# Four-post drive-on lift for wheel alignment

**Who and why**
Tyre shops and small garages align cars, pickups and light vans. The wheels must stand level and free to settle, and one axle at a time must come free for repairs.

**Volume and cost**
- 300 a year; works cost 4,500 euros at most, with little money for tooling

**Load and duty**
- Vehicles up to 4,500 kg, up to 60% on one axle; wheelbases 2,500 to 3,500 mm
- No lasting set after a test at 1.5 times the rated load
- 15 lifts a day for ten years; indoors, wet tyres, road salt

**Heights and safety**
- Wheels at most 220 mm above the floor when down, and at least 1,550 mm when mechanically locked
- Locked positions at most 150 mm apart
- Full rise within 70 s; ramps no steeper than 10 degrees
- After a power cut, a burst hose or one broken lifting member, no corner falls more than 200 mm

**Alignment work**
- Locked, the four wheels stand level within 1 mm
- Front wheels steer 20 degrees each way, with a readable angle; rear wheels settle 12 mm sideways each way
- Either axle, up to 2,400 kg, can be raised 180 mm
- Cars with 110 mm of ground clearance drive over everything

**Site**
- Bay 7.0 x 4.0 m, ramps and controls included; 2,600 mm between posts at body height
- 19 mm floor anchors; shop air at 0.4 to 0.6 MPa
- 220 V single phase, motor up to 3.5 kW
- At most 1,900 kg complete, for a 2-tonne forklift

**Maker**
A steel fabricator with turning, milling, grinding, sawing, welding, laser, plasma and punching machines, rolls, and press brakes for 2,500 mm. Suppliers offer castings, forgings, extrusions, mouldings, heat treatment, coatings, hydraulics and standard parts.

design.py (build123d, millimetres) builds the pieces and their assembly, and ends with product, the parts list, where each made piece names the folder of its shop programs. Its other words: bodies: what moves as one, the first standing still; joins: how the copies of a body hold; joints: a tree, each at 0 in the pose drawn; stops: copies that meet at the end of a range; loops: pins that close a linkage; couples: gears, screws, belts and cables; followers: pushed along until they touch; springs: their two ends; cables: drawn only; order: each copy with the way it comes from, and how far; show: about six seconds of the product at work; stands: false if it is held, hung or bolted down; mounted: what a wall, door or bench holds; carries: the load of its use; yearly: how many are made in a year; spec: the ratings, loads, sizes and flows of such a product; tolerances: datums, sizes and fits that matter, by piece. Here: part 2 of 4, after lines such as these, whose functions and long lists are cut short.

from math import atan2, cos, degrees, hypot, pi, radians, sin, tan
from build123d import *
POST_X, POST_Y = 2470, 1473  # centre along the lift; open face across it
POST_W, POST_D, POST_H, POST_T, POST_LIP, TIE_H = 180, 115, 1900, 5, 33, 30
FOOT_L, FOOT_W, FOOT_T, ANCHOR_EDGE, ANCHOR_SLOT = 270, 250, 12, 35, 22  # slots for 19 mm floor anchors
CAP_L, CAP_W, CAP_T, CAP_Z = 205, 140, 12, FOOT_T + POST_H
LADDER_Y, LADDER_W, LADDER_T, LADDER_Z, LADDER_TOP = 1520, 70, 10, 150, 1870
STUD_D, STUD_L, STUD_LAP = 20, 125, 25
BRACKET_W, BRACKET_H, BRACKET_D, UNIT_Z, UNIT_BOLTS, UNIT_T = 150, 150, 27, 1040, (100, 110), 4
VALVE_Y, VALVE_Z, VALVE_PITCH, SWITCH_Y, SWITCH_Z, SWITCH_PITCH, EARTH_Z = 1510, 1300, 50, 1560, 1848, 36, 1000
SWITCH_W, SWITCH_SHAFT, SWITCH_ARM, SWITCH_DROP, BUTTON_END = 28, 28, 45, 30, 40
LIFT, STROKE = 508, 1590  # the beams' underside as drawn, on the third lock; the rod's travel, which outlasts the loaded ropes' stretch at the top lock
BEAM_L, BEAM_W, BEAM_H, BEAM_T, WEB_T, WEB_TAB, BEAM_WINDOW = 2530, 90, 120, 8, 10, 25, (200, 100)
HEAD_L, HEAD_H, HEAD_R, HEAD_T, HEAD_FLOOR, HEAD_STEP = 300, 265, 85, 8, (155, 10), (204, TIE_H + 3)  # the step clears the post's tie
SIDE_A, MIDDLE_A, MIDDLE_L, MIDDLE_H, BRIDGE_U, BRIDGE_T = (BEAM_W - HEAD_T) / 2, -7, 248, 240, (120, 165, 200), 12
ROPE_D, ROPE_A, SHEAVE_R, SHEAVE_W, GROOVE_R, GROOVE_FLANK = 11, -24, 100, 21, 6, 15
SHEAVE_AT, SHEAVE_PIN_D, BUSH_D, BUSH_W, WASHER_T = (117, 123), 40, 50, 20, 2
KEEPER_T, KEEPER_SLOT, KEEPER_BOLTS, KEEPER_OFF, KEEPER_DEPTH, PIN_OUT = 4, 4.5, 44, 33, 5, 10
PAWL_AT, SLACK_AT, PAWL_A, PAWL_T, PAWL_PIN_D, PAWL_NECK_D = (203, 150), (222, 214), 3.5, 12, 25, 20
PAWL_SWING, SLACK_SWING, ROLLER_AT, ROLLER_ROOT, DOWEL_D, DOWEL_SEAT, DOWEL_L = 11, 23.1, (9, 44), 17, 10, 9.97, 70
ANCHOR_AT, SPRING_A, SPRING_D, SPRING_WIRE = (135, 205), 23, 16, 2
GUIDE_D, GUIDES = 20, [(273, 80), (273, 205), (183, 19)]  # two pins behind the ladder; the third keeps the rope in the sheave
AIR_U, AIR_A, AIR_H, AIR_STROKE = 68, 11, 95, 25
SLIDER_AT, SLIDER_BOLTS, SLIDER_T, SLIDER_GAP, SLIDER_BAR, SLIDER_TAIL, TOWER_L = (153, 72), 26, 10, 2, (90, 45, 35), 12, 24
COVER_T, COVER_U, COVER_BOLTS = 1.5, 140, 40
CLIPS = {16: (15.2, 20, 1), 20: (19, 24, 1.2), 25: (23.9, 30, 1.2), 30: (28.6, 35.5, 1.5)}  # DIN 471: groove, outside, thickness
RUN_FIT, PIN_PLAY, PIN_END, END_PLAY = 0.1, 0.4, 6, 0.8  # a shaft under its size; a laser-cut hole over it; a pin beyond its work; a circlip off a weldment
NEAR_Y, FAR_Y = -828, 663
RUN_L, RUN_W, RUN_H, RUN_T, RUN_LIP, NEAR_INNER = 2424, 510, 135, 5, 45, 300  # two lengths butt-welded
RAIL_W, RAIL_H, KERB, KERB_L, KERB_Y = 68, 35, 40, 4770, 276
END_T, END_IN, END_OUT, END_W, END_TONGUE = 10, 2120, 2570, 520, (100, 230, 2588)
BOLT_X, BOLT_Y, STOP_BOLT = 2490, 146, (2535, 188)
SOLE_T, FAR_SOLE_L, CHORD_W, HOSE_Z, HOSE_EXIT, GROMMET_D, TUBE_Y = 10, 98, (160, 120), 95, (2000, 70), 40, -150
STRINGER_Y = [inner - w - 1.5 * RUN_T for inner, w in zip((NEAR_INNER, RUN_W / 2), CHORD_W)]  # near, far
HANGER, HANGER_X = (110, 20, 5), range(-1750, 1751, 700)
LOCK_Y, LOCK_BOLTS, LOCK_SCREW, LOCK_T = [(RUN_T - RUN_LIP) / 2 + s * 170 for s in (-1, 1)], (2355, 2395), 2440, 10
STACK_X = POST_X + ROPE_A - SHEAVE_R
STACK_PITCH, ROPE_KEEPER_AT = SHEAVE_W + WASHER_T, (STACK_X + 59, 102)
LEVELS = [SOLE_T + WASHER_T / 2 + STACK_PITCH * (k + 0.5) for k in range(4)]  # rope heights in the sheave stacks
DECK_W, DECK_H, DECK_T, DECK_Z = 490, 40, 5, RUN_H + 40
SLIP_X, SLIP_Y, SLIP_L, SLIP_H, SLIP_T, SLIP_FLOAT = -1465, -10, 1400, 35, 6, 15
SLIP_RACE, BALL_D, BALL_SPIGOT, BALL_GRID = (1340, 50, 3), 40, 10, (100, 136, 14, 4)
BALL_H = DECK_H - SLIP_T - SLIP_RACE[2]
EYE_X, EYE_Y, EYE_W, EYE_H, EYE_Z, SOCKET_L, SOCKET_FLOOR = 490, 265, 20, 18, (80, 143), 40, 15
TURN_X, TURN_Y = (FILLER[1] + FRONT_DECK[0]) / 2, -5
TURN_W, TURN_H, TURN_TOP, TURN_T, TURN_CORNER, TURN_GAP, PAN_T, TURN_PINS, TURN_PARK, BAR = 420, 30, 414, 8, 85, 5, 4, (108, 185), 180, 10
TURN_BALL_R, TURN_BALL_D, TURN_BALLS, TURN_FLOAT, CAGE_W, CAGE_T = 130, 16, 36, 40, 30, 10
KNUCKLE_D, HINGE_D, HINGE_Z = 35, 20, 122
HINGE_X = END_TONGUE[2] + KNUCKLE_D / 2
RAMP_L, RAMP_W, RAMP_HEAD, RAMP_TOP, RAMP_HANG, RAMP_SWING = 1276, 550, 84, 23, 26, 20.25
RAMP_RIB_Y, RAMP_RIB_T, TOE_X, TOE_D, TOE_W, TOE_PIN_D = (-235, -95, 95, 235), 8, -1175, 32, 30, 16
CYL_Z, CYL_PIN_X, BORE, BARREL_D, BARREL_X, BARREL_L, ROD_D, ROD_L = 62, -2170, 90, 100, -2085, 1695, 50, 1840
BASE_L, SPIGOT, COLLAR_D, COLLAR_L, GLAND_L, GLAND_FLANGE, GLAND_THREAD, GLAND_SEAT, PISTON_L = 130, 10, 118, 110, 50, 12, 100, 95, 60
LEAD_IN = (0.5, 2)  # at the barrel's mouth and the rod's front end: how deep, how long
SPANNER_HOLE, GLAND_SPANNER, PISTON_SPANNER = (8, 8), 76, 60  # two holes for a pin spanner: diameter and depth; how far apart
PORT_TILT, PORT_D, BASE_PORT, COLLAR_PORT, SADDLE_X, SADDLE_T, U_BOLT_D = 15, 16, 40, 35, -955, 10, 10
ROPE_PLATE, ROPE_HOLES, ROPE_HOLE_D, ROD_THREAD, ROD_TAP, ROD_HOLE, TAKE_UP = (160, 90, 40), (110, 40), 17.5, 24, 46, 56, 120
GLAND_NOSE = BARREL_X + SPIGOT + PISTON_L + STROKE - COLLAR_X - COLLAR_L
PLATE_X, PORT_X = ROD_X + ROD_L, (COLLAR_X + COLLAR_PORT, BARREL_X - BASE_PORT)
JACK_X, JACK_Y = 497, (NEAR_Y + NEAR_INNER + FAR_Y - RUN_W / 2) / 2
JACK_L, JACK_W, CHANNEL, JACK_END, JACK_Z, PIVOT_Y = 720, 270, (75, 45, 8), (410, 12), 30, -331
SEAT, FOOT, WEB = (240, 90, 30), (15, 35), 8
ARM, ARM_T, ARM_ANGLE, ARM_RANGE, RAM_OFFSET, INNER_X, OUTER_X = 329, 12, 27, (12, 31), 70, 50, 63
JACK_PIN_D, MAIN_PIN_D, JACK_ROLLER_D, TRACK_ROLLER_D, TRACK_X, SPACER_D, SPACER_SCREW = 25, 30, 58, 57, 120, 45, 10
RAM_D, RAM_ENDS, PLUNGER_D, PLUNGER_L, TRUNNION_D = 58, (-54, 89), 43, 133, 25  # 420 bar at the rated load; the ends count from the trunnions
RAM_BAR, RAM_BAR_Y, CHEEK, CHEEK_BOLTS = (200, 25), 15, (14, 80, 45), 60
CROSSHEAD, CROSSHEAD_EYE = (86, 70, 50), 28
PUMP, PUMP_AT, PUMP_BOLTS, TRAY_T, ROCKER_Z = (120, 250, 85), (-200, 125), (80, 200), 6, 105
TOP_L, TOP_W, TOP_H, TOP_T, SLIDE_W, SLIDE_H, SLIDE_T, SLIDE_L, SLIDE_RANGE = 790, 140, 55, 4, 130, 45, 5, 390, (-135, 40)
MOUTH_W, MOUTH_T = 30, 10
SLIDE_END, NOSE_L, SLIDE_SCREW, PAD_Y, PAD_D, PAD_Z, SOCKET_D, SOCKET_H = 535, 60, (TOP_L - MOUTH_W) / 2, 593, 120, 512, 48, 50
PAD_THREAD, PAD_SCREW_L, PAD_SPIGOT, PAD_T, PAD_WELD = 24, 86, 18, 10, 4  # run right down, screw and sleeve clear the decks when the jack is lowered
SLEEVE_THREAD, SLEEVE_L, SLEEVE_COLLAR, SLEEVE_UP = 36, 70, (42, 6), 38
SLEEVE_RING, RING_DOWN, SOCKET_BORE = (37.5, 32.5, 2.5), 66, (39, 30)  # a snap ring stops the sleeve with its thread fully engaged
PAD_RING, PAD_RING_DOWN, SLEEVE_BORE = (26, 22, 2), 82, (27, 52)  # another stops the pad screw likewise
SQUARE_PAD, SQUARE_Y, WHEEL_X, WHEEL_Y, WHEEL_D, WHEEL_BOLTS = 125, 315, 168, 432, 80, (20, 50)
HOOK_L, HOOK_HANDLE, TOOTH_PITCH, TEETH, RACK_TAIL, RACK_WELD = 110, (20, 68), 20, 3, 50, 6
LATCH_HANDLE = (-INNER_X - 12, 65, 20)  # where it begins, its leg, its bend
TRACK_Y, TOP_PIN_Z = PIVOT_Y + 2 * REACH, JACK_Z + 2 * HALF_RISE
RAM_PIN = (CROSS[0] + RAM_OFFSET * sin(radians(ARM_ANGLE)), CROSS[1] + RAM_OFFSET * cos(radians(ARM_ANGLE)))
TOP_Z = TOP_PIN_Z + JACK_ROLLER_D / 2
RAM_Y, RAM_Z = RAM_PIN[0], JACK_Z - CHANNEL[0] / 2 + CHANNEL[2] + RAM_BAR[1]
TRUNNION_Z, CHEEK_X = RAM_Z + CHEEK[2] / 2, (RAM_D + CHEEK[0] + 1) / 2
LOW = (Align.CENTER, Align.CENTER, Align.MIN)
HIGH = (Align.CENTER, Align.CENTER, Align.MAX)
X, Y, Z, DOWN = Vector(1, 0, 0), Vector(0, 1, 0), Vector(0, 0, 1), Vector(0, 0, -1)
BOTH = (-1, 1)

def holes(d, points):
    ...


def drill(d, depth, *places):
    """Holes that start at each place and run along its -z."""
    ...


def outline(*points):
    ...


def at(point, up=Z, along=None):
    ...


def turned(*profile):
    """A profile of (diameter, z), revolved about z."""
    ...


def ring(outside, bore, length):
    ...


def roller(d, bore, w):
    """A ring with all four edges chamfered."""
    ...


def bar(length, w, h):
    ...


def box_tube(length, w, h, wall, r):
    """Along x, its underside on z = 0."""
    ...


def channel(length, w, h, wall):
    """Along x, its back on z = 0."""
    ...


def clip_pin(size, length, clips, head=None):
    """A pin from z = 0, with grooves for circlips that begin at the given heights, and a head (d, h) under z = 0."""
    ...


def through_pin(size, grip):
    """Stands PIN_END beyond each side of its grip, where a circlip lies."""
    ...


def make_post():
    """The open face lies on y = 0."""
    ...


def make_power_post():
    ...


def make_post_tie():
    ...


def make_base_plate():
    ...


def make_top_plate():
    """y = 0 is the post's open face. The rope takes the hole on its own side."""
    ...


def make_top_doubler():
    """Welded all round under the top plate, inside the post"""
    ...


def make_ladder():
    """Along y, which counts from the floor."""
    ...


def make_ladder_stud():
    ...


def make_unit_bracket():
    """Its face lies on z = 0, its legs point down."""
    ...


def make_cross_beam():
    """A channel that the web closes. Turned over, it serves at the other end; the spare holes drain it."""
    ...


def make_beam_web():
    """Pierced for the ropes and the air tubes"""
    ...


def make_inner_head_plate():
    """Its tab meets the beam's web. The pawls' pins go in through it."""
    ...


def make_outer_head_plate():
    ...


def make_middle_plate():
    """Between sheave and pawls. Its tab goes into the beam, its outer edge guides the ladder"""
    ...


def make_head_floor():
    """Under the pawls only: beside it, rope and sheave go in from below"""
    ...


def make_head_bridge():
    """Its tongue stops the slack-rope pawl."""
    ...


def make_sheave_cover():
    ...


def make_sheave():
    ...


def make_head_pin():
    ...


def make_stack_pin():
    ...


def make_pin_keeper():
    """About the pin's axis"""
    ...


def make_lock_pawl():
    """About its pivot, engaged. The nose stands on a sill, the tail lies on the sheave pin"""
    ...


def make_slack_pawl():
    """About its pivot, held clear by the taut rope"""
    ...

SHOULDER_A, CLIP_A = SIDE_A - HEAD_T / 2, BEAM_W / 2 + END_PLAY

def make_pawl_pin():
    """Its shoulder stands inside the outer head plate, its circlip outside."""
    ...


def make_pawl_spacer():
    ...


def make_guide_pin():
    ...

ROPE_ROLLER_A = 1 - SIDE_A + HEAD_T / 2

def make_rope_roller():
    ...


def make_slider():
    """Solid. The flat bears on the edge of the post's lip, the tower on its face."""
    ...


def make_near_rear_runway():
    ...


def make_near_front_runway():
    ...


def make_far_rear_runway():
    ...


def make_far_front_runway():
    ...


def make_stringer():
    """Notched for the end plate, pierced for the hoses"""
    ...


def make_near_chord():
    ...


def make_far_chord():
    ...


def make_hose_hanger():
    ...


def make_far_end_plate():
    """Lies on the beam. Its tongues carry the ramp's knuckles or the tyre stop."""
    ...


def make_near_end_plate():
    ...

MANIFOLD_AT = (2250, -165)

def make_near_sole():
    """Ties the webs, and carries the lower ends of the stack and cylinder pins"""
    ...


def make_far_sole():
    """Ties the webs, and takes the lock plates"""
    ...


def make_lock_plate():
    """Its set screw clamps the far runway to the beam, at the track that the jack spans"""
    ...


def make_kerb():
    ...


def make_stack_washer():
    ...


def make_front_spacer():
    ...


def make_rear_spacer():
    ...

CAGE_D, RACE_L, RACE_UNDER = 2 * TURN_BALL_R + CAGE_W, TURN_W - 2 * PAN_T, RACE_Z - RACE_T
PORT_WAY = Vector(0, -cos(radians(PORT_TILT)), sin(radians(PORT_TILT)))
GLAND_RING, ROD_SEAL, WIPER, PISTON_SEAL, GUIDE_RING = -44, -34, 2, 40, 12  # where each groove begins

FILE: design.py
def make_gland():
    """z = 0 is the face of its flange that seats on the collar. Its nose stops the piston short of the collar's weld. It goes in with thread lock."""
    pilot, bore, root, flange = GLAND_SEAT - RUN_FIT, ROD_D + RUN_FIT, GLAND_SEAT - 4.8, COLLAR_D - 10
    nose, seal, wiper, mouth = ROD_D + 18, ROD_D + 10, ROD_D + 8, ROD_D + 5.5  # the wiper's housing is ISO 6195 A
    with BuildPart() as gland:
        add(turned((bore, GLAND_NOSE), (nose - 2, GLAND_NOSE), (nose, GLAND_NOSE + 1), (nose, -GLAND_L), (pilot - 2, -GLAND_L), (pilot, 2 - GLAND_L), (pilot, GLAND_RING), (root, GLAND_RING), (root, GLAND_RING + 3.6), (pilot, GLAND_RING + 3.6),
                   (pilot, -24), (GLAND_THREAD - 3, -24), (GLAND_THREAD, -22.5), (GLAND_THREAD, -5), (GLAND_THREAD - 3, -5), (GLAND_THREAD - 3, 0), (flange, 0), (flange, GLAND_FLANGE - 1), (flange - 2, GLAND_FLANGE),
                   (mouth + 2, GLAND_FLANGE), (mouth, GLAND_FLANGE - 1), (mouth, WIPER + 5), (wiper, WIPER + 5), (wiper, WIPER), (bore, WIPER), (bore, ROD_SEAL + 8), (seal, ROD_SEAL + 8), (seal, ROD_SEAL), (bore, ROD_SEAL)))
        drill(*SPANNER_HOLE, *[(s * GLAND_SPANNER / 2, 0, GLAND_FLANGE) for s in BOTH])
    return gland.part

def make_piston():
    """Its stud is drawn tight in the rod with thread lock, by a pin spanner in its back."""
    d, guide, seal, stud = BORE - 0.5, BORE - 3, BORE - 10, PISTON_L + 40
    with BuildPart() as piston:
        add(turned((0, 0), (d - 2, 0), (d, 1), (d, GUIDE_RING), (guide, GUIDE_RING), (guide, GUIDE_RING + 15.2), (d, GUIDE_RING + 15.2),
                   (d, PISTON_SEAL), (seal, PISTON_SEAL), (seal, PISTON_SEAL + 8), (d, PISTON_SEAL + 8),
                   (d, PISTON_L - 1), (d - 2, PISTON_L), (20, PISTON_L), (20, PISTON_L + 6), (ROD_THREAD, PISTON_L + 6), (ROD_THREAD, stud - 2), (ROD_THREAD - 4, stud), (0, stud)))
        drill(*SPANNER_HOLE, *[at((s * PISTON_SPANNER / 2, 0, 0), DOWN) for s in BOTH])
    return piston.part


def make_piston_rod():
    """The cone at its front end opens the lips of the gland's seal and wiper."""
    with BuildPart() as rod:
        add(turned((0, 0), (ROD_D, 0), (ROD_D, ROD_L - LEAD_IN[1]), (ROD_D - 2 * LEAD_IN[0], ROD_L), (0, ROD_L)))
        for end in (at((0, 0, 0), DOWN), at((0, 0, ROD_L))):
            drill(ROD_THREAD, ROD_TAP, end)
            drill(ROD_THREAD - 3, ROD_HOLE, end)
    return rod.part


def make_rope_plate():
    with BuildPart() as plate:
        with BuildSketch():
            Rectangle(ROPE_PLATE[1], ROPE_PLATE[0])
            holes(ROD_THREAD + 1, [(0, 0)])
            holes(ROPE_HOLE_D, GridLocations(ROPE_HOLES[1], ROPE_HOLES[0], 2, 2).local_locations)
        extrude(amount=ROPE_PLATE[2])
    return plate.part


def make_saddle():
    """About the barrel's axis."""
    with BuildPart() as saddle:
        with BuildSketch():
            with Locations((0, 28)):
                Rectangle(BARREL_D - 6, RUN_H - RUN_T - CYL_Z - 28, align=(Align.CENTER, Align.MIN))
            holes(BARREL_D, [(0, 0)])
        extrude(amount=SADDLE_T / 2, both=True)
    return saddle.part


U_BOLT_R, U_BOLT_LEG = (BARREL_D + U_BOLT_D) / 2, RUN_H - CYL_Z + 18


def make_u_bolt():
    with BuildPart() as bolt:
        with BuildLine(Plane.YZ):
            Line((-U_BOLT_R, U_BOLT_LEG), (-U_BOLT_R, 0))
            CenterArc((0, 0), U_BOLT_R, 180, 180)
            Line((U_BOLT_R, 0), (U_BOLT_R, U_BOLT_LEG))
        with BuildSketch(Plane.XY.offset(U_BOLT_LEG)), Locations((0, -U_BOLT_R)):
            Circle(U_BOLT_D / 2)
        sweep()
    return bolt.part


# Jack

def make_jack_rail():
    with BuildPart() as rail:
        add(channel(JACK_L, *CHANNEL))
        for d, x in ((JACK_PIN_D, PIVOT_Y), (MAIN_PIN_D, TRACK_Y)):
            drill(d + 1, CHANNEL[2], at((x, 0, 0), DOWN))  # pin and axle go in here
    return rail.part


def make_jack_end():
    with BuildPart() as plate:
        with BuildSketch():
            RectangleRounded(JACK_END[0], CHANNEL[0], 3)
            holes(9, [(s * WHEEL_X, z - JACK_Z) for s in BOTH for z in WHEEL_BOLTS])
        extrude(amount=JACK_END[1])
    return plate.part


def make_jack_seat():
    return bar(*SEAT)  # reaches over the rail's lip


def make_jack_foot():
    return bar(SEAT[0], *FOOT)  # lands on the rail, close to the runway's web, when the wheel springs yield


CHEEK_HOLES = GridLocations(2 * CHEEK_X, CHEEK_BOLTS, 2, 2).local_locations


def make_ram_bar():
    """The ram's foot swings in its opening; two slots take the tails of the latch racks"""
    with BuildPart() as plate:
        with BuildSketch():
            with Locations((0, RAM_BAR_Y)):
                Rectangle(JACK_W - 2 * CHANNEL[2], RAM_BAR[0])
            SlotCenterToCenter(10, RAM_D + 5, rotation=90, mode=Mode.SUBTRACT)
            with Locations([(s * INNER_X, RAM_BAR_Y + RAM_BAR[0] / 2) for s in BOTH]):
                Rectangle(ARM_T + 2, 2 * RACK_TAIL, mode=Mode.SUBTRACT)
            holes(8, CHEEK_HOLES)
        extrude(amount=-RAM_BAR[1])
    return plate.part


def make_ram_cheek():
    """Carries one of the ram's trunnions"""
    with BuildPart() as cheek:
        add(bar(*CHEEK))
        drill(TRUNNION_D, CHEEK[0], at((CHEEK[0] / 2, 0, CHEEK[2] / 2), X))
        drill(9, CHEEK[2], *[(0, s * CHEEK_BOLTS / 2, CHEEK[2]) for s in BOTH])
    return cheek.part


PUMP_HOLES = GridLocations(*PUMP_BOLTS, 2, 2).local_locations
TRAY_W = 2 * (-PUMP_AT[0] - JACK_W / 2)


def make_pump_tray():
    with BuildPart() as tray:
        with BuildSketch():
            Rectangle(TRAY_W, PUMP[1])
            holes(9, PUMP_HOLES)
        extrude(amount=TRAY_T)
    return tray.part


def make_jack_lug():
    """About its pin; it is welded on at y = one roller radius."""
    with BuildPart() as lug:
        with BuildSketch():
            Circle(25)
            Rectangle(50, JACK_ROLLER_D / 2, align=(Align.CENTER, Align.MIN))
            holes(JACK_PIN_D + PIN_PLAY, [(0, 0)])
        extrude(amount=ARM_T / 2, both=True)
    return lug.part


def track_y(angle):
    return PIVOT_Y + 2 * ARM * cos(radians(angle))


def make_track_keeper():
    """Holds the top beam down on its rollers"""
    near, far = track_y(ARM_RANGE[1]) - 2, track_y(ARM_RANGE[0]) + 2
    with BuildPart() as keeper:
        with BuildSketch(), Locations(((near + far) / 2, 0)):
            SlotCenterToCenter(far - near, 50)
            Rectangle(far - near + 50, JACK_ROLLER_D / 2, align=(Align.CENTER, Align.MIN))
            SlotCenterToCenter(far - near, JACK_PIN_D + PIN_PLAY, mode=Mode.SUBTRACT)
        extrude(amount=ARM_T / 2, both=True)
    return keeper.part


def scissor_arm(bulges, pins, end=JACK_PIN_D):
    """About its middle pin, along x. bulges: (y, radius) there; pins: y of the large holes; end: the pin at +x."""
    with BuildPart() as arm:
        with BuildSketch():
            with Locations((-ARM, 0), (ARM, 0)):
                Circle(24)
            for y, r in bulges:
                with Locations((0, y)):
                    Circle(r)
            make_hull()
            holes(JACK_PIN_D + PIN_PLAY, [(-ARM, 0)])
            holes(end + PIN_PLAY, [(ARM, 0)])
            holes(MAIN_PIN_D + PIN_PLAY, [(0, y) for y in pins])
        extrude(amount=ARM_T / 2, both=True)
    return arm.part


def make_outer_arm():
    return scissor_arm([(0, 34), (RAM_OFFSET - 4, 31)], (0, RAM_OFFSET), MAIN_PIN_D)


def make_inner_arm():
    """Hollowed where the ram's pin passes."""
    with BuildPart() as arm:
        add(scissor_arm([(-14, 49)], (0,)))
        top = 2 * radians(ARM_RANGE[1])
        drill(56, ARM_T, (RAM_OFFSET * sin(top), RAM_OFFSET * cos(top) + 7, ARM_T / 2))
    return arm.part


def make_inner_tie():
    return bar(2 * INNER_X - ARM_T, 70, 8)


def make_outer_tie():
    return bar(2 * OUTER_X - ARM_T, 70, 8)


ARM_FACE = OUTER_X + ARM_T / 2 + END_PLAY  # where clips lie on the outer arms
TOP_AXLE, TRACK_AXLE = ARM_FACE + PIN_END, JACK_W / 2 - CHANNEL[2] - 1
SCISSOR_CLIP, SPACER_X = 2 * ARM_T + 1 + 2 * END_PLAY, OUTER_X + ARM_T / 2 + 0.5


def make_jack_pin():
    return through_pin(JACK_PIN_D, 2 * ARM_FACE)


def make_track_axle():
    return clip_pin(MAIN_PIN_D, 2 * TRACK_AXLE, [])  # no grooves: the spacers' set screws locate it


def make_scissor_pin():
    return clip_pin(MAIN_PIN_D, SCISSOR_CLIP + 6, [SCISSOR_CLIP], (42, 4))


def make_ram_pin():
    return through_pin(MAIN_PIN_D, 2 * ARM_FACE)


CROSSHEAD_SEAT = CROSSHEAD_EYE - MAIN_PIN_D / 2 - 1


def make_crosshead():
    """The ram's eye. A countersunk screw under the pin, driven through the upper hole, holds it on the plunger."""
    length, _, h = CROSSHEAD
    with BuildPart() as head:
        add(bar(*CROSSHEAD))
        drill(MAIN_PIN_D + 0.5, length, at((length / 2, 0, CROSSHEAD_EYE), X))
        add(turned((0, 0), (9, 0), (9, CROSSHEAD_SEAT - 4.5), (20, CROSSHEAD_SEAT + 1), (20, h), (0, h)), mode=Mode.SUBTRACT)
    return head.part


def make_jack_roller():
    return roller(JACK_ROLLER_D, JACK_PIN_D, ARM_T)


def make_track_roller():
    return roller(TRACK_ROLLER_D, MAIN_PIN_D, ARM_T)


def make_axle_spacer():
    with BuildPart() as spacer:
        add(ring(SPACER_D, MAIN_PIN_D + 1, TRACK_X - OUTER_X - ARM_T - 1))
        drill(8, SPACER_D / 2, at((SPACER_D / 2, 0, SPACER_SCREW), X))
    return spacer.part


def make_latch_rack():
    """x is the jack's y. It runs to the end plate from the ram bar, in whose slot its tail is welded all round, above and below"""
    start, end, floor = RAM_Y + RAM_BAR_Y + RAM_BAR[0] / 2, JACK_L / 2, JACK_Z - CHANNEL[0] / 2
    faces = [TRACK_Y - HOOK_L + 0.3 + (k - 1) * TOOTH_PITCH for k in range(TEETH)]
    teeth = [p for x in faces for p in ((x, JACK_Z - 6), (x, JACK_Z + 6), (x + 3, JACK_Z + 6))]
    tail = [(start - 10, RAM_Z + RACK_WELD), (start - RACK_TAIL, RAM_Z + RACK_WELD), (start - RACK_TAIL, floor)]
    with BuildPart() as rack:
        with BuildSketch():
            outline((end, floor), (end, 4), (faces[-1] + 46, 4), (faces[-1] + 38, JACK_Z - 6), *teeth[::-1], (start, JACK_Z - 6), *tail)
        extrude(amount=ARM_T / 2, both=True)
    return rack.part


def make_latch_hook():
    """About the axle. Its weight drops the barb behind a tooth"""
    with BuildPart() as hook:
        with BuildSketch():
            outline((-HOOK_L - 17, 8), (-HOOK_L - 3, -3), (-HOOK_L, -3), (-HOOK_L, 6), (-30, 6), (0, 0), (0, 24), (-40, 32), (-HOOK_L + 5, 32), (-HOOK_L - 17, 24))
            Circle(24)
            SlotCenterPoint(tuple(v / 2 for v in HOOK_HANDLE), HOOK_HANDLE, 28)
            holes(MAIN_PIN_D + PIN_PLAY, [(0, 0)])
            holes(10 + PIN_PLAY, [HOOK_HANDLE])
        extrude(amount=ARM_T / 2, both=True)
    return hook.part

def make_latch_handle():
    start, leg, r = LATCH_HANDLE
    with BuildPart() as handle:
        with BuildLine(Plane.XZ):
            FilletPolyline((start, 0), (WHEEL_X, 0), (WHEEL_X, -leg), radius=r)
        with BuildSketch(Plane.YZ.offset(start)):
            Circle(5)
        sweep()
    return handle.part


def make_top_beam():
    with BuildPart() as beam:
        add(box_tube(TOP_L, TOP_W, TOP_H, TOP_T, TOP_T + 1))
        drill(11, TOP_T, *[(s * SLIDE_SCREW, 0, TOP_T) for s in BOTH])
    return beam.part

def make_mouth_bar():
    """Welded all round under an end of the top beam, its corners filled: it takes the slide arm's prying to the side walls, and the stop screw"""
    with BuildPart() as strap:
        add(bar(TOP_W, MOUTH_W, MOUTH_T))
        drill(10, MOUTH_T, (0, 0, MOUTH_T))
    return strap.part


SLIDE_MID = SLIDE_END - SLIDE_L / 2
SLIDE_SLOT = [SLIDE_SCREW - SLIDE_MID - travel for travel in SLIDE_RANGE]


def make_slide_arm():
    with BuildPart() as arm:
        add(box_tube(SLIDE_L, SLIDE_W, SLIDE_H, SLIDE_T, SLIDE_T + 2))
        with BuildSketch():
            SlotCenterPoint((sum(SLIDE_SLOT) / 2, 0), (SLIDE_SLOT[0], 0), 12)  # for the stop screw
        extrude(amount=SLIDE_T, mode=Mode.SUBTRACT)
    return arm.part


NOSE_NOTCH = PAD_Y - SLIDE_END - NOSE_L / 2


def make_arm_nose():
    with BuildPart() as nose:
        add(box_tube(NOSE_L, SLIDE_W, SLIDE_H, SLIDE_T, SLIDE_T + 2))
        drill(SOCKET_D + 0.4, SLIDE_H, (NOSE_NOTCH, 0, SLIDE_H))
    return nose.part


def make_nose_web():
    """Takes the socket's load to the nose's side walls"""
    with BuildPart() as web:
        with BuildSketch():
            RectangleRounded(SLIDE_W - 2 * SLIDE_T - 1, SLIDE_H - 2 * SLIDE_T - 0.1, 3)
        extrude(amount=WEB)
    return web.part


def make_pad_socket():
    d, depth = SOCKET_BORE
    return turned((d, 0), (SOCKET_D - 2, 0), (SOCKET_D, 1), (SOCKET_D, SOCKET_H - 1), (SOCKET_D - 2, SOCKET_H), (SLEEVE_THREAD, SOCKET_H), (SLEEVE_THREAD, depth), (d, depth))


def make_pad_sleeve():
    """The pad's first stage: M36 x 2 outside, M24 inside. Its collar begins at z = 0. The pad screw's ring goes in through the cone, and runs in the bore."""
    (_, root, wire), (d, h), (bore, depth) = SLEEVE_RING, SLEEVE_COLLAR, SLEEVE_BORE
    groove = [(SLEEVE_THREAD, -RING_DOWN), (root, -RING_DOWN), (root, wire + 0.1 - RING_DOWN), (SLEEVE_THREAD, wire + 0.1 - RING_DOWN)]
    inside = [(PAD_THREAD, depth - SLEEVE_L), (bore, depth - SLEEVE_L), (bore, 12 - SLEEVE_L), (bore + 3, -SLEEVE_L)]
    return turned(*inside, (SLEEVE_THREAD - 3, -SLEEVE_L), (SLEEVE_THREAD, 1.5 - SLEEVE_L), *groove,
                  (SLEEVE_THREAD, -6), (root, -6), (root, 0), (d, 0), (d, h - 1), (d - 2, h), (PAD_THREAD, h))


def make_pad_screw():
    """Its spigot is bevelled for the weld to the disc."""
    _, root, wire = PAD_RING
    groove = [(PAD_THREAD, -PAD_RING_DOWN), (root, -PAD_RING_DOWN), (root, wire + 0.1 - PAD_RING_DOWN), (PAD_THREAD, wire + 0.1 - PAD_RING_DOWN)]
    return turned((0, -PAD_SCREW_L), (PAD_THREAD - 4, -PAD_SCREW_L), (PAD_THREAD, 2 - PAD_SCREW_L), *groove,
                  (PAD_THREAD, -PAD_T), (PAD_SPIGOT, -PAD_T), (PAD_SPIGOT, -PAD_WELD), (PAD_SPIGOT - 2 * PAD_WELD, 0), (0, 0))


def make_pad_disc():
    with BuildPart() as disc:
        Cylinder(PAD_D / 2, PAD_T, align=HIGH)
        drill(PAD_SPIGOT + PIN_PLAY, PAD_T, (0, 0, 0))
    return disc.part


def make_round_pad():
    with BuildPart() as pad:
        Cylinder(PAD_D / 2 - 2, 6, align=LOW)
    return pad.part


def make_square_pad():
    with BuildPart() as pad:
        with BuildSketch():
            RectangleRounded(SQUARE_PAD, SQUARE_PAD, 5)
        extrude(amount=3, taper=3)
        with BuildSketch(Plane.XY.offset(3)), GridLocations(17, 17, 7, 7):
            Rectangle(12, 12)
        extrude(amount=2, taper=30)
    return pad.part


# Bought parts

HEX = {8: (13, 5.3, 6.8), 10: (16, 6.4, 8.4), 12: (18, 7.5, 10.8), 16: (24, 10, 14.8), 20: (30, 12.5, 18), 24: (36, 15, 21.5)}  # flats, head, nut
WELD_NUT = {8: (14, 6.5), 12: (19, 10)}  # DIN 929: flats, height


def hexagon(flats, height):
    with BuildPart() as part:
        with BuildSketch():
            RegularPolygon(flats / 2, 6, major_radius=False)
        extrude(amount=height)
    return part.part


def hex_bolt(d, length):
    with BuildPart() as bolt:
        add(hexagon(*HEX[d][:2]))
        Cylinder(d / 2, length, align=HIGH)
    return bolt.part


def nut(d, size=None):
    flats, height = size or HEX[d][::2]
    with BuildPart() as part:
        add(hexagon(flats, height))
        drill(d, height, (0, 0, height))
    return part.part


def weld_nut(d):
    return nut(d, WELD_NUT[d])


def lock_nut(d):
    with BuildPart() as part:
        add(nut(d))
        add(Pos(0, 0, HEX[d][2]) * ring(HEX[d][0] - 2, d, 0.3 * d))
    return part.part


def sunk_screw(length):
    return turned((0, -length), (8, -length), (8, -4.96), (17.92, 0), (0, 0))  # ISO 10642 M8


def set_screw(length):
    return turned((0, -length), (8, -length), (8, 0), (0, 0))  # ISO 4026 M8


def screw(d, length, head, height, top):
    return turned((0, -length), (d, -length), (d, 0), (head, 0), (top, height), (0, height))


def slit_ring(outside, bore, length, lug=0):
    """Open toward -x."""
    with BuildPart() as part:
        with BuildSketch():
            Circle(outside / 2)
            if lug:
                Rectangle(bore / 2 + lug, 10, align=(Align.MAX, Align.CENTER))
            Circle(bore / 2, mode=Mode.SUBTRACT)
            Rectangle(outside, 2, align=(Align.MAX, Align.CENTER), mode=Mode.SUBTRACT)
        extrude(amount=length)
    return part.part


def circlip(size):
    groove, outside, t = CLIPS[size]
    return slit_ring(outside, groove, t, 4)


def u_seal(bore, outside):
    """Its lips, at z = 0, face the oil."""
    return turned((bore - 0.6, 0), (bore + 3, 0), (bore + 5, 3), (outside - 3, 0), (outside + 0.6, 0), (outside, 3), (outside, 7), (bore, 7), (bore, 3))


SPRING_L = hypot(SLACK_AT[0] + ROLLER_AT[0] - ANCHOR_AT[0], SLACK_AT[1] + ROLLER_AT[1] - ANCHOR_AT[1])


def make_pawl_spring():
    """Along x from the anchor's centre, with a loop at each end. It presses the roller on the rope with 80 N, and with 65 N once the pawl is in."""
    neck = (DOWEL_D + SPRING_WIRE) / 2 + 0.9
    with BuildPart() as spring:
        add(at((neck, 0, 0), X) * ring(SPRING_D, SPRING_D - 2 * SPRING_WIRE, SPRING_L - 2 * neck))
        with Locations((0, 0, -SPRING_WIRE / 2), (SPRING_L, 0, -SPRING_WIRE / 2)):
            add(ring(DOWEL_D + 2 * SPRING_WIRE, DOWEL_D, SPRING_WIRE))
        with Locations((neck, 0, 0), (SPRING_L - neck, 0, 0)):
            Box(SPRING_WIRE, SPRING_D - SPRING_WIRE, SPRING_WIRE)
    return spring.part


def make_air_cylinder():
    with BuildPart() as body:
        add(turned((0, -9), (12, -9), (12, 0), (24, 0), (24, AIR_H), (10.1, AIR_H), (10.1, AIR_H - 50), (0, AIR_H - 50)))
        drill(6, 6, at((12, 0, 15), X))
    return body.part


AIR_TIP = SHEAVE_AT[1] + SHEAVE_PIN_D / 2 - HEAD_FLOOR[1] - 2


def make_air_rod():
    return turned((0, AIR_H - 50), (10, AIR_H - 50), (10, AIR_TIP - 8), (16, AIR_TIP - 8), (16, AIR_TIP - 2), (12, AIR_TIP), (0, AIR_TIP))


def make_slip_ball():
    with BuildPart() as unit:
        add(turned((0, -RUN_T), (BALL_SPIGOT, -RUN_T), (BALL_SPIGOT, 0), (BALL_D, 0), (BALL_D, 22), (26, 27), (0, 27)))
        with Locations((0, 0, BALL_H - 12.5)):
            Sphere(12.5)
    return unit.part


def make_ball_ring():
    """The balls' centres lie on z = 0."""
    with BuildPart() as unit:
        add(Pos(0, 0, -CAGE_T / 2) * ring(CAGE_D, CAGE_D - 2 * CAGE_W, CAGE_T))
        with PolarLocations(TURN_BALL_R, TURN_BALLS):
            Sphere(TURN_BALL_D / 2)
    return unit.part


MOTOR_Y, TANK_Z, LEVER_AT, BUTTON_AT = -99, -132, (-65, -150, -115), (-20, -247, 38)  # from the middle of the bracket's face
UNIT_GLANDS = [((-50, -225, -45), 12), ((-50, -193, -30), 6), ((-50, -193, -52), 4)]  # mouths and cables: mains, limit switch, earth


def make_pump_motor():
    with BuildPart() as unit:
        with BuildSketch(Plane.XY.offset(-85)), Locations((0, MOTOR_Y)):
            Circle(70)
            with PolarLocations(74, 28):
                Rectangle(16, 4)
        extrude(amount=140)
        add(Pos(0, MOTOR_Y, 55) * turned((0, 0), (166, 0), (166, 40), (146, 62), (70, 62), (70, 56), (36, 56), (36, 62), (0, 62)))  # fan cowl
        with Locations((0, MOTOR_Y, -97)):
            Box(146, 146, 12, align=LOW)
            Box(130, 130, -97 - TANK_Z, align=HIGH)  # valve block
        with Locations((0, BUTTON_AT[1] + 37, -2)):
            Box(76, 74, 126)  # terminal box
        for point, d in UNIT_GLANDS:
            with Locations(at(point, X)):
                Cylinder(d / 2 + 4, 12, align=LOW)
        with Locations((0, -UNIT_T / 2, 0)):
            Box(BRACKET_W - 10, UNIT_T, BRACKET_H)
        with Locations((0, -19, 0)):
            Box(50, 30, 100)
        drill(9, UNIT_T, *[at((p.position.X, -UNIT_T, p.position.Y), -Y) for p in GridLocations(*UNIT_BOLTS, 2, 2).local_locations])
        drill(90, 15, at((0, MOTOR_Y - 8, TANK_Z), DOWN))
        drill(12.1, 15, at(LEVER_AT, -X))
        drill(22.1, 15, at(BUTTON_AT, -Y))
    return unit.part


def make_oil_tank():
    with BuildPart() as tank:
        with BuildSketch(Plane.YZ):
            outline((-47, TANK_Z), (-173, TANK_Z), (-219, TANK_Z - 22), (-219, TANK_Z - 368), (-47, TANK_Z - 368))
        extrude(amount=75, both=True)
        fillet(tank.edges().filter_by(Axis.Z), 8)
        with Locations([at((x, -196, TANK_Z - 12), (0, -22, 46)) for x in (-38, 38)]):
            Cylinder(15, 18, align=LOW)  # filler cap and breather
        with Locations((0, MOTOR_Y - 8, TANK_Z)):
            Cylinder(45, 15, align=LOW)  # neck
    return tank.part


def make_release_lever():
    """About its spindle, z."""
    with BuildPart() as lever:
        add(turned((0, -15), (12, -15), (12, 0.2), (24, 0.2), (24, 22), (0, 22)))
        with Locations(at((0, 0, 16), X)):
            Cylinder(3.5, 185, align=LOW)
        with Locations((185, 0, 16)):
            Sphere(11)
    return lever.part


def push_button(d, cap):
    return turned((0, -11), (d, -11), (d, 5), (cap, 5), (cap, 10), (cap - 6, 13), (0, 13))


def make_air_valve():
    """Its back lies on z = 0."""
    with BuildPart() as valve:
        Box(70, 36, 25, align=LOW)
        drill(5.5, 25, *[(s * VALVE_PITCH / 2, 0, 25) for s in BOTH])
        drill(12.1, 15, (0, 0, 25))
    return valve.part


def make_limit_switch():
    """Its back lies on x = 0."""
    with BuildPart() as switch:
        Box(SWITCH_W, SWITCH_W, 80, align=(Align.MIN, Align.CENTER, Align.CENTER))
        drill(5, 12, *[at((0, 0, s * SWITCH_PITCH / 2), -X) for s in BOTH])
        drill(13, 5, at((0, 0, 0), -X))
        drill(8.1, 15, at((SWITCH_W, 0, SWITCH_SHAFT), X))
    return switch.part


def make_switch_lever():
    """About its shaft, on which it is set. The roller hangs over the edge of a head plate."""
    with BuildPart() as lever:
        add(turned((0, -15), (8, -15), (8, 0.2), (16, 0.2), (16, 6), (0, 6)))
        with BuildSketch(Plane.XY.offset(3)):
            SlotCenterPoint((SWITCH_ARM / 2, 0), (SWITCH_ARM, 0), 12)
        extrude(amount=3)
        with Locations((SWITCH_ARM, 0, 6)):
            Cylinder(9, 11.5, align=LOW)
    return lever.part


def make_earth_lug():
    with BuildPart() as lug:
        with BuildSketch():
            SlotCenterPoint((7, 0), (0, 0), 10)
            holes(5.3, [(0, 0)])
        extrude(amount=2)
    return lug.part


def make_air_manifold():
    with BuildPart() as block:
        Box(60, 24, 30, align=LOW)
        drill(8, 14, at((0, 0, 0), DOWN))
    return block.part


def make_grommet():
    d, lip, bore = GROMMET_D, GROMMET_D + 3, GROMMET_D - 10
    return turned((bore, -3), (lip, -3), (lip, 0), (d, 0), (d, RUN_T), (lip, RUN_T), (lip, RUN_T + 3), (bore, RUN_T + 3))


def make_port_fitting():
    with BuildPart() as fitting:
        add(hexagon(22, 30))
        add(ring(14, 8, 42))
        add(Pos(0, 0, -11) * ring(PORT_D, 8, 11))
        drill(8, 53, (0, 0, 42))
    return fitting.part


def make_ram():
    """About its trunnions, which lie along x."""
    bottom, top = RAM_ENDS
    with BuildPart() as ram:
        with Locations((0, 0, bottom)):
            Cylinder(RAM_D / 2, top - bottom, align=LOW)
        Box(RAM_D, RAM_D + 8, 34)
        Cylinder((TRUNNION_D - RUN_FIT) / 2, RAM_D + 2 * CHEEK[0], rotation=(0, 90, 0))
        drill(PLUNGER_D + 0.1, PLUNGER_L - 1, (0, 0, top))
    return ram.part


def make_ram_plunger():
    with BuildPart() as plunger:
        Cylinder(PLUNGER_D / 2, PLUNGER_L, align=HIGH)
        drill(8, 16, (0, 0, 0))
    return plunger.part


def make_jack_pump():
    """Tank and air motor, with the valve block on top."""
    with BuildPart() as pump:
        add(bar(*PUMP))
        fillet(pump.edges().filter_by(Axis.Z), 20)
        Box(70, 70, ROCKER_Z, align=LOW)
        drill(20.1, 70, at((35, 0, ROCKER_Z), X))
        drill(8, 14, *[at(p.position, DOWN) for p in PUMP_HOLES])
    return pump.part


def make_pump_rocker():
    """About its spindle, x. One end raises and the other lowers, for as long as it is pressed."""
    with BuildPart() as rocker:
        Cylinder(10, 70, rotation=(0, 90, 0))
        with BuildSketch(Plane.XY.offset(8)):
            RectangleRounded(80, 200, 15)
        extrude(amount=6)
    return rocker.part


def make_wheel_unit():
    """Its back lies on y = 0, its axle at z = 0."""
    axle = RUN_T + WHEEL_D / 2
    with BuildPart() as unit:
        with Locations((0, 13, 5 - axle)):
            Box(40, 26, 65, align=LOW)
            Cylinder(13, 155, align=LOW)  # spring tube
        with Locations(at((0, 0, 0), Y)):
            Cylinder(7, WHEEL_Y - JACK_L / 2 - JACK_END[1] + 12, align=LOW)
        drill(8, 14, *[at((0, 0, z - axle), -Y) for z in WHEEL_BOLTS])
    return unit.part


# Where things stand

CORNERS = [(1, -1), (1, 1), (-1, -1), (-1, 1)]  # front near (the power post), front far, rear near, rear far
RUNWAYS = [(1, NEAR_Y), (-1, FAR_Y)]
ENDS = (1, -1)


def head(corner, a=0, place=(0, 0)):
    """A point (u, z) of a beam head, a outward of the beam's middle."""
    return Vector(corner[0] * (POST_X + a), corner[1] * (BEAM_L / 2 + place[0]), LIFT + place[1])


def head_plates(a, place=(0, 0)):
    return [at(head(c, a, place), X * c[1], Y * c[1]) for c in CORNERS]


def head_flats(z):
    """Level plates, whose x is u and whose y is a."""
    return [at(head(c, 0, (0, z)), DOWN * c[0] * c[1], Y * c[1]) for c in CORNERS]


def head_pins(a, *places, way=1):
    """z points outward (way 1) or inward; x points away from the post."""
    return [at(head(c, a, p), X * c[0] * way, -Y * c[1]) for c in CORNERS for p in places]


def posts(x, y, z):
    return [Location((sx * (POST_X + x), sy * y, z), 90 - 90 * sy) for sx, sy in CORNERS]


def run(x, y, z, middle=NEAR_Y):
    return Vector(x, middle + y, LIFT + z)


def runways(*points):
    """The same places on both runways; y counts toward the jack."""
    return [run(x, side * y, z, middle) for side, middle in RUNWAYS for x, y, z in points]


def decks(span):
    return [Pos(p) for p in runways((sum(span) / 2, 0, DECK_Z))]


def slip_locks(z):
    return runways(*[(SLIP_X + s * EYE_X, -EYE_Y, z) for s in BOTH])


def hinges(y, way=1):
    return [at(run(-HINGE_X, s * y, HINGE_Z, middle), Y * s * way) for _, middle in RUNWAYS for s in BOTH]


def cylinder(x):
    return at(run(x, 0, CYL_Z), X, Z)


def jack(x, y, z):
    return Vector(JACK_X + x, JACK_Y + y, LIFT + z)


def jack_plates(x, place, angle=0):
    return [at(jack(s * x, *place), X, Y) * Rot(0, 0, angle) for s in BOTH]


def jack_pins(x, *places, way=1):
    return [at(jack(s * x, *p), X * s * way, Z) for p in places for s in BOTH]


BEAMS = [at((e * (POST_X + BEAM_W / 2), 0, LIFT + BEAM_H / 2), -X * e, Y) for e in ENDS]
RAMPS = [Location(p, (0, -RAMP_HANG, 0)) for p in runways((-HINGE_X, 0, HINGE_Z))]
TOES = [r * at((TOE_X, s * (RAMP_RIB_Y[-1] + RAMP_RIB_T / 2 + TOE_W + 0.6), 0), -Y * s, -X) for r in RAMPS for s in BOTH]
TURNS = [Location(run(TURN_X, side * TURN_Y, RUN_H + TURN_H, middle), 90 + 90 * side) for side, middle in RUNWAYS]
STACKS = [(STACK_X, z) for z in LEVELS] + [(-STACK_X, z) for z in LEVELS[:2]]
SHEAVES = head_pins(ROPE_A, SHEAVE_AT) + [Pos(run(x, 0, z)) for x, z in STACKS]
WASHERS = ([p * Pos(0, 0, s * (STACK_PITCH + 1) / 2 - WASHER_T / 2) for p in SHEAVES[:4] for s in BOTH]
           + [Pos(run(x, 0, SOLE_T + k * STACK_PITCH)) for x, count in ((STACK_X, 5), (-STACK_X, 3)) for k in range(count)])
HEAD_KEEPERS = [at(head(c, -c[0] * BEAM_W / 2, SHEAVE_AT), X, Z) for c in CORNERS]
STACK_KEEPERS = [at(run(x, 0, 0), Z, X * (-1 if x > 0 else 1)) for x in (STACK_X, -STACK_X, CYL_PIN_X)]
SLIDERS = [at(head(c, s * BEAM_W / 2, SLIDER_AT), X * c[0] * s, Y * c[1]) for c in CORNERS for s in BOTH]
ROLLER_UZ = (SLACK_AT[0] + ROLLER_AT[0], SLACK_AT[1] + ROLLER_AT[1])
ROPE_Y = BEAM_L / 2 + SHEAVE_AT[0] + SHEAVE_R
ROPE_ENDS = [run(PLATE_X, -sx * sy * ROPE_HOLES[0] / 2, CYL_Z - sx * ROPE_HOLES[1] / 2) for sx, sy in CORNERS]

PORTS = [run(x, 0, CYL_Z) + PORT_WAY * d / 2 for x, d in zip(PORT_X, (COLLAR_D, BARREL_D))]
UNIT = Pos(POST_X, -POST_Y - POST_D - BRACKET_D, UNIT_Z)
VALVE = at((POST_X - POST_W / 2, -VALVE_Y, VALVE_Z), -X, Z)
SWITCH = Pos(POST_X - POST_W / 2 + POST_T, -SWITCH_Y, SWITCH_Z)

SWITCH_LEVER = SWITCH * at((SWITCH_W, 0, SWITCH_SHAFT), X, Y) * Rot(0, 0, -SWITCH_DROP)
EARTH = at((POST_X - POST_W / 2, -VALVE_Y, EARTH_Z), -X, DOWN)
UNIT_HOLES = [UNIT * Rot(90, 0, 0) * p for p in GridLocations(*UNIT_BOLTS, 2, 2).local_locations]
JACK_PINS = [(PIVOT_Y, JACK_Z), (PIVOT_Y, TOP_PIN_Z), (TRACK_Y, TOP_PIN_Z)]
SLIDE_Z, CROSSHEAD_Z = TOP_Z + TOP_T, RAM_PIN[1] - CROSSHEAD_EYE
SOCKET_Z, SEAT_END, FOOT_Z = SLIDE_Z + 2, JACK_L / 2 + JACK_END[1] + SEAT[1], RUN_T + 2.5
SLEEVE_Z, JACK_PUMP = SOCKET_Z + SOCKET_H + SLEEVE_UP, Pos(jack(*PUMP_AT, TRAY_T))
WHEELS = [Location(jack(x * WHEEL_X, s * (JACK_L / 2 + JACK_END[1]), RUN_T + WHEEL_D / 2), 90 - 90 * s) for s in BOTH for x in BOTH]


def copies(piece, places):
    return [(Pos(p) if isinstance(p, Vector) else p) * piece for p in places]


if __name__ == "__main__":
    assembly = Compound(children=[
        posts(0, POST_Y, FOOT_T)[0] * make_power_post(),  # Power post-1
        *copies(make_post(), posts(0, POST_Y, FOOT_T)[1:]),  # Post
        *copies(make_base_plate(), posts(0, POST_Y + POST_D / 2, 0)),  # Base plate
        *copies(make_post_tie(), posts(0, POST_Y + POST_T / 2, FOOT_T)),  # Post tie
        *copies(make_top_plate(), posts(0, POST_Y, CAP_Z)),  # Top plate
        *copies(make_top_doubler(), posts(0, POST_Y, CAP_Z)),  # Top doubler
        *copies(make_ladder(), [p * Rot(90, 0, 0) for p in posts(0, LADDER_Y, 0)]),  # Ladder
        *copies(make_ladder_stud(), posts(0, LADDER_Y, LADDER_TOP - STUD_LAP)),  # Ladder stud
        *copies(nut(20), posts(0, LADDER_Y, CAP_Z - CAP_T - HEX[20][2]) + posts(0, LADDER_Y, CAP_Z + CAP_T)),  # Ladder nut
        *copies(turned((0, -BUTTON_END), (20, -BUTTON_END), (20, 0), (32, 0), (32, 6), (26, 9), (0, 9)), posts(ROPE_A, ROPE_Y, CAP_Z + CAP_T)),  # Rope head
        UNIT * Rot(90, 0, 0) * make_unit_bracket(),  # Unit bracket-1
        UNIT * make_pump_motor(),  # Pump motor-1
        UNIT * make_oil_tank(),  # Oil tank-1
        UNIT * at(LEVER_AT, -X, (0, -cos(radians(38)), -sin(radians(38)))) * make_release_lever(),  # Release lever-1
        UNIT * at(BUTTON_AT, -Y) * push_button(22, 24),  # Up button-1
        *copies(hex_bolt(8, 16), [p * Pos(0, 0, UNIT_T) for p in UNIT_HOLES]),  # Unit bolt, thread lock
        *copies(weld_nut(8), [p * at((0, 0, -POST_T), DOWN, Y) for p in UNIT_HOLES]),  # Unit nut
        VALVE * make_air_valve(),  # Air valve-1
        VALVE * Pos(0, 0, 25) * push_button(12, 30),  # Air button-1
        *copies(screw(5, 30, 8.5, 5, 8.5), [VALVE * Pos(s * VALVE_PITCH / 2, 0, 25) for s in BOTH]),  # Valve screw
        SWITCH * make_limit_switch(),  # Limit switch-1
        SWITCH_LEVER * make_switch_lever(),  # Switch lever-1
        EARTH * make_earth_lug(),  # Earth lug-1
        EARTH * Pos(0, 0, 2) * screw(5, 8, 9.5, 3.7, 5.7),  # Earth screw-1
        SWITCH * at((-POST_T, 0, 0), -X) * turned((6, -8), (12, -8), (12, 0), (16, 0), (16, 22), (6, 22)),  # Cable gland-1
        *copies(screw(5, 12, 8.5, 5, 8.5), [SWITCH * at((-POST_T, 0, s * SWITCH_PITCH / 2), -X) for s in BOTH]),  # Switch screw

        *copies(make_cross_beam(), BEAMS),  # Cross beam
        *copies(make_beam_web(), [p * Pos(0, 0, BEAM_W - WEB_T) for p in BEAMS]),  # Beam web
        *copies(make_inner_head_plate(), head_plates(-SIDE_A)),  # Inner head plate
        *copies(make_outer_head_plate(), head_plates(SIDE_A)),  # Outer head plate
        *copies(make_middle_plate(), head_plates(MIDDLE_A)),  # Middle plate
        *copies(make_head_floor(), head_flats(HEAD_FLOOR[1] / 2)),  # Head floor
        *copies(make_head_bridge(), head_flats(HEAD_H - BRIDGE_T / 2)),  # Head bridge
        *copies(make_sheave_cover(), head_plates(0)),  # Sheave cover
        *copies(screw(6, 10, 10.5, 3.3, 5), [head(c, s * COVER_BOLTS / 2, (COVER_U, HEAD_H + COVER_T)) for c in CORNERS for s in BOTH]),  # Cover screw, thread lock
        *copies(make_sheave(), [p * Pos(0, 0, -SHEAVE_W / 2) for p in SHEAVES]),  # Sheave
        *copies(ring(BUSH_D + 0.04, SHEAVE_PIN_D, BUSH_W), [p * Pos(0, 0, -BUSH_W / 2) for p in SHEAVES]),  # Sheave bush
        *copies(make_head_pin(), HEAD_KEEPERS),  # Head pin
        *copies(make_stack_pin(), STACK_KEEPERS),  # Stack pin
        *copies(make_pin_keeper(), HEAD_KEEPERS + STACK_KEEPERS),  # Pin keeper
        *copies(hex_bolt(8, 12), [p * at((KEEPER_OFF, s * KEEPER_BOLTS / 2, -KEEPER_T), DOWN) for p in HEAD_KEEPERS + STACK_KEEPERS for s in BOTH]),  # Keeper bolt, thread lock
        *copies(make_lock_pawl(), head_plates(PAWL_A, PAWL_AT)),  # Lock pawl
        *copies(make_slack_pawl(), head_plates(PAWL_A, SLACK_AT)),  # Slack pawl
        *copies(make_pawl_pin(), head_pins(SHOULDER_A, PAWL_AT, SLACK_AT)),  # Pawl pin
        *copies(make_pawl_spacer(), head_pins(PAWL_A + PAWL_T / 2 + 0.5, PAWL_AT, SLACK_AT)),  # Pawl spacer
        *copies(circlip(PAWL_NECK_D), head_pins(CLIP_A, PAWL_AT, SLACK_AT)),  # Pawl clip
        *copies(make_guide_pin(), head_pins(-CLIP_A - PIN_END, *GUIDES)),  # Guide pin
        *copies(circlip(GUIDE_D), [p for s in BOTH for p in head_pins(s * CLIP_A, *GUIDES, way=s)]),  # Guide clip
        *copies(turned((0, 0), (DOWEL_D, 0), (DOWEL_D, DOWEL_L), (0, DOWEL_L)), head_pins(1 - DOWEL_L / 2, ROLLER_UZ)),  # Roller dowel
        *copies(turned((0, 0), (DOWEL_D, 0), (DOWEL_D, 55), (0, 55)), head_pins(BEAM_W / 2, ANCHOR_AT, way=-1)),  # Spring anchor
        *copies(make_rope_roller(), head_pins(ROPE_ROLLER_A, ROLLER_UZ)),  # Rope roller
        *copies(make_pawl_spring(), [at(head(c, SPRING_A, ANCHOR_AT), X, head(c, 0, ROLLER_UZ) - head(c, 0, ANCHOR_AT)) for c in CORNERS]),  # Pawl spring
        *copies(make_air_cylinder(), [at(head(c, AIR_A, (AIR_U, HEAD_FLOOR[1])), Z, -Y * c[1]) for c in CORNERS]),  # Air cylinder
        *copies(make_air_rod(), [head(c, AIR_A, (AIR_U, HEAD_FLOOR[1])) for c in CORNERS]),  # Air rod
        *copies(make_slider(), SLIDERS),  # Slider
        *copies(turned((0, -8), (8, -8), (8, 0), (10, 0), (10, SLIDER_T + 0.1), (16, SLIDER_T + 0.1), (16, SLIDER_T + 6), (0, SLIDER_T + 6)), [p * Pos(0, s * SLIDER_BOLTS / 2, 0) for p in SLIDERS for s in BOTH]),  # Slider screw, thread lock

        Pos(run(0, 0, 0)) * make_near_front_runway(),  # Near front runway-1
        Pos(run(0, 0, 0)) * make_near_rear_runway(),  # Near rear runway-1
        Pos(run(0, 0, 0, FAR_Y)) * make_far_front_runway(),  # Far front runway-1
        Pos(run(0, 0, 0, FAR_Y)) * make_far_rear_runway(),  # Far rear runway-1
        *copies(make_stringer(), [at(run(0, s * y, 0, middle), -Y * e, X * e) for (_, middle), y in zip(RUNWAYS, STRINGER_Y) for e in ENDS for s in BOTH]),  # Stringer
        Pos(run(0, 0, 0)) * make_near_chord(),  # Near chord-1
        Location(run(0, 0, 0, FAR_Y), 180) * make_far_chord(),  # Far chord-1
        *copies(make_hose_hanger(), [at(run(x, 7.5 - STRINGER_Y[0] - HANGER[0] / 2, RUN_T), Z, Y) for x in HANGER_X]),  # Hose hanger
        *copies(make_near_end_plate(), [at(run(0, 0, BEAM_H), Z, X * e) for e in ENDS]),  # Near end plate
        *copies(make_far_end_plate(), [at(run(0, 0, BEAM_H, FAR_Y), Z, X * e) for e in ENDS]),  # Far end plate
        *copies(make_near_sole(), [at(run(0, 0, SOLE_T / 2), Z * e, X * e) for e in ENDS]),  # Near sole
        *copies(make_far_sole(), [at(run(0, 0, SOLE_T / 2, FAR_Y), Z * e, X * e) for e in ENDS]),  # Far sole
        *copies(hex_bolt(12, 35), [run(e * BOLT_X, s * BOLT_Y, BEAM_H + END_T + 2.5) for e in ENDS for s in BOTH]),  # Runway bolt, thread lock
        *copies(weld_nut(12), [at(run(e * BOLT_X, s * BOLT_Y, BEAM_H - BEAM_T), DOWN, Y) for e in ENDS for s in BOTH]),  # Beam nut
        *copies(ring(24, 13, 2.5), [run(e * BOLT_X, s * BOLT_Y, BEAM_H + END_T) for e in ENDS for s in BOTH]),  # Runway washer
        *copies(make_lock_plate(), [at(run(0, y, 0, FAR_Y), Z, X * e) for e in ENDS for y in LOCK_Y]),  # Lock plate
        *copies(sunk_screw(20), [at(run(e * x, y, -LOCK_T, FAR_Y), DOWN) for e in ENDS for y in LOCK_Y for x in LOCK_BOLTS]),  # Lock bolt, thread lock
        *copies(set_screw(10), [at(run(e * LOCK_SCREW, y, -LOCK_T, FAR_Y), DOWN) for e in ENDS for y in LOCK_Y]),  # Lock screw, thread lock
        Pos(run(0, KERB_Y, RUN_H)) * make_kerb(),  # Kerb-1
        *copies(make_stack_washer(), WASHERS),  # Stack washer
        *copies(hex_bolt(10, 110), [at(run(e * ROPE_KEEPER_AT[0], s * ROPE_KEEPER_AT[1], 0), DOWN) for e in ENDS for s in BOTH]),  # Rope keeper, thread lock
        Pos(run(STACK_X, 0, LEVELS[3] + SHEAVE_W / 2 + WASHER_T)) * make_front_spacer(),  # Front spacer-1
        Pos(run(-STACK_X, 0, LEVELS[1] + SHEAVE_W / 2 + WASHER_T)) * make_rear_spacer(),  # Rear spacer-1
        Pos(run(*MANIFOLD_AT, SOLE_T)) * make_air_manifold(),  # Air manifold-1
        at(run(*MANIFOLD_AT, 0), DOWN) * hex_bolt(8, 20),  # Manifold bolt-1
        *copies(make_grommet(), [at(run(HOSE_EXIT[0], -RUN_W / 2, HOSE_EXIT[1]), Y)] + [at(run(x, -STRINGER_Y[0] - RUN_T / 2, HOSE_Z), Y) for x in PORT_X]),  # Grommet
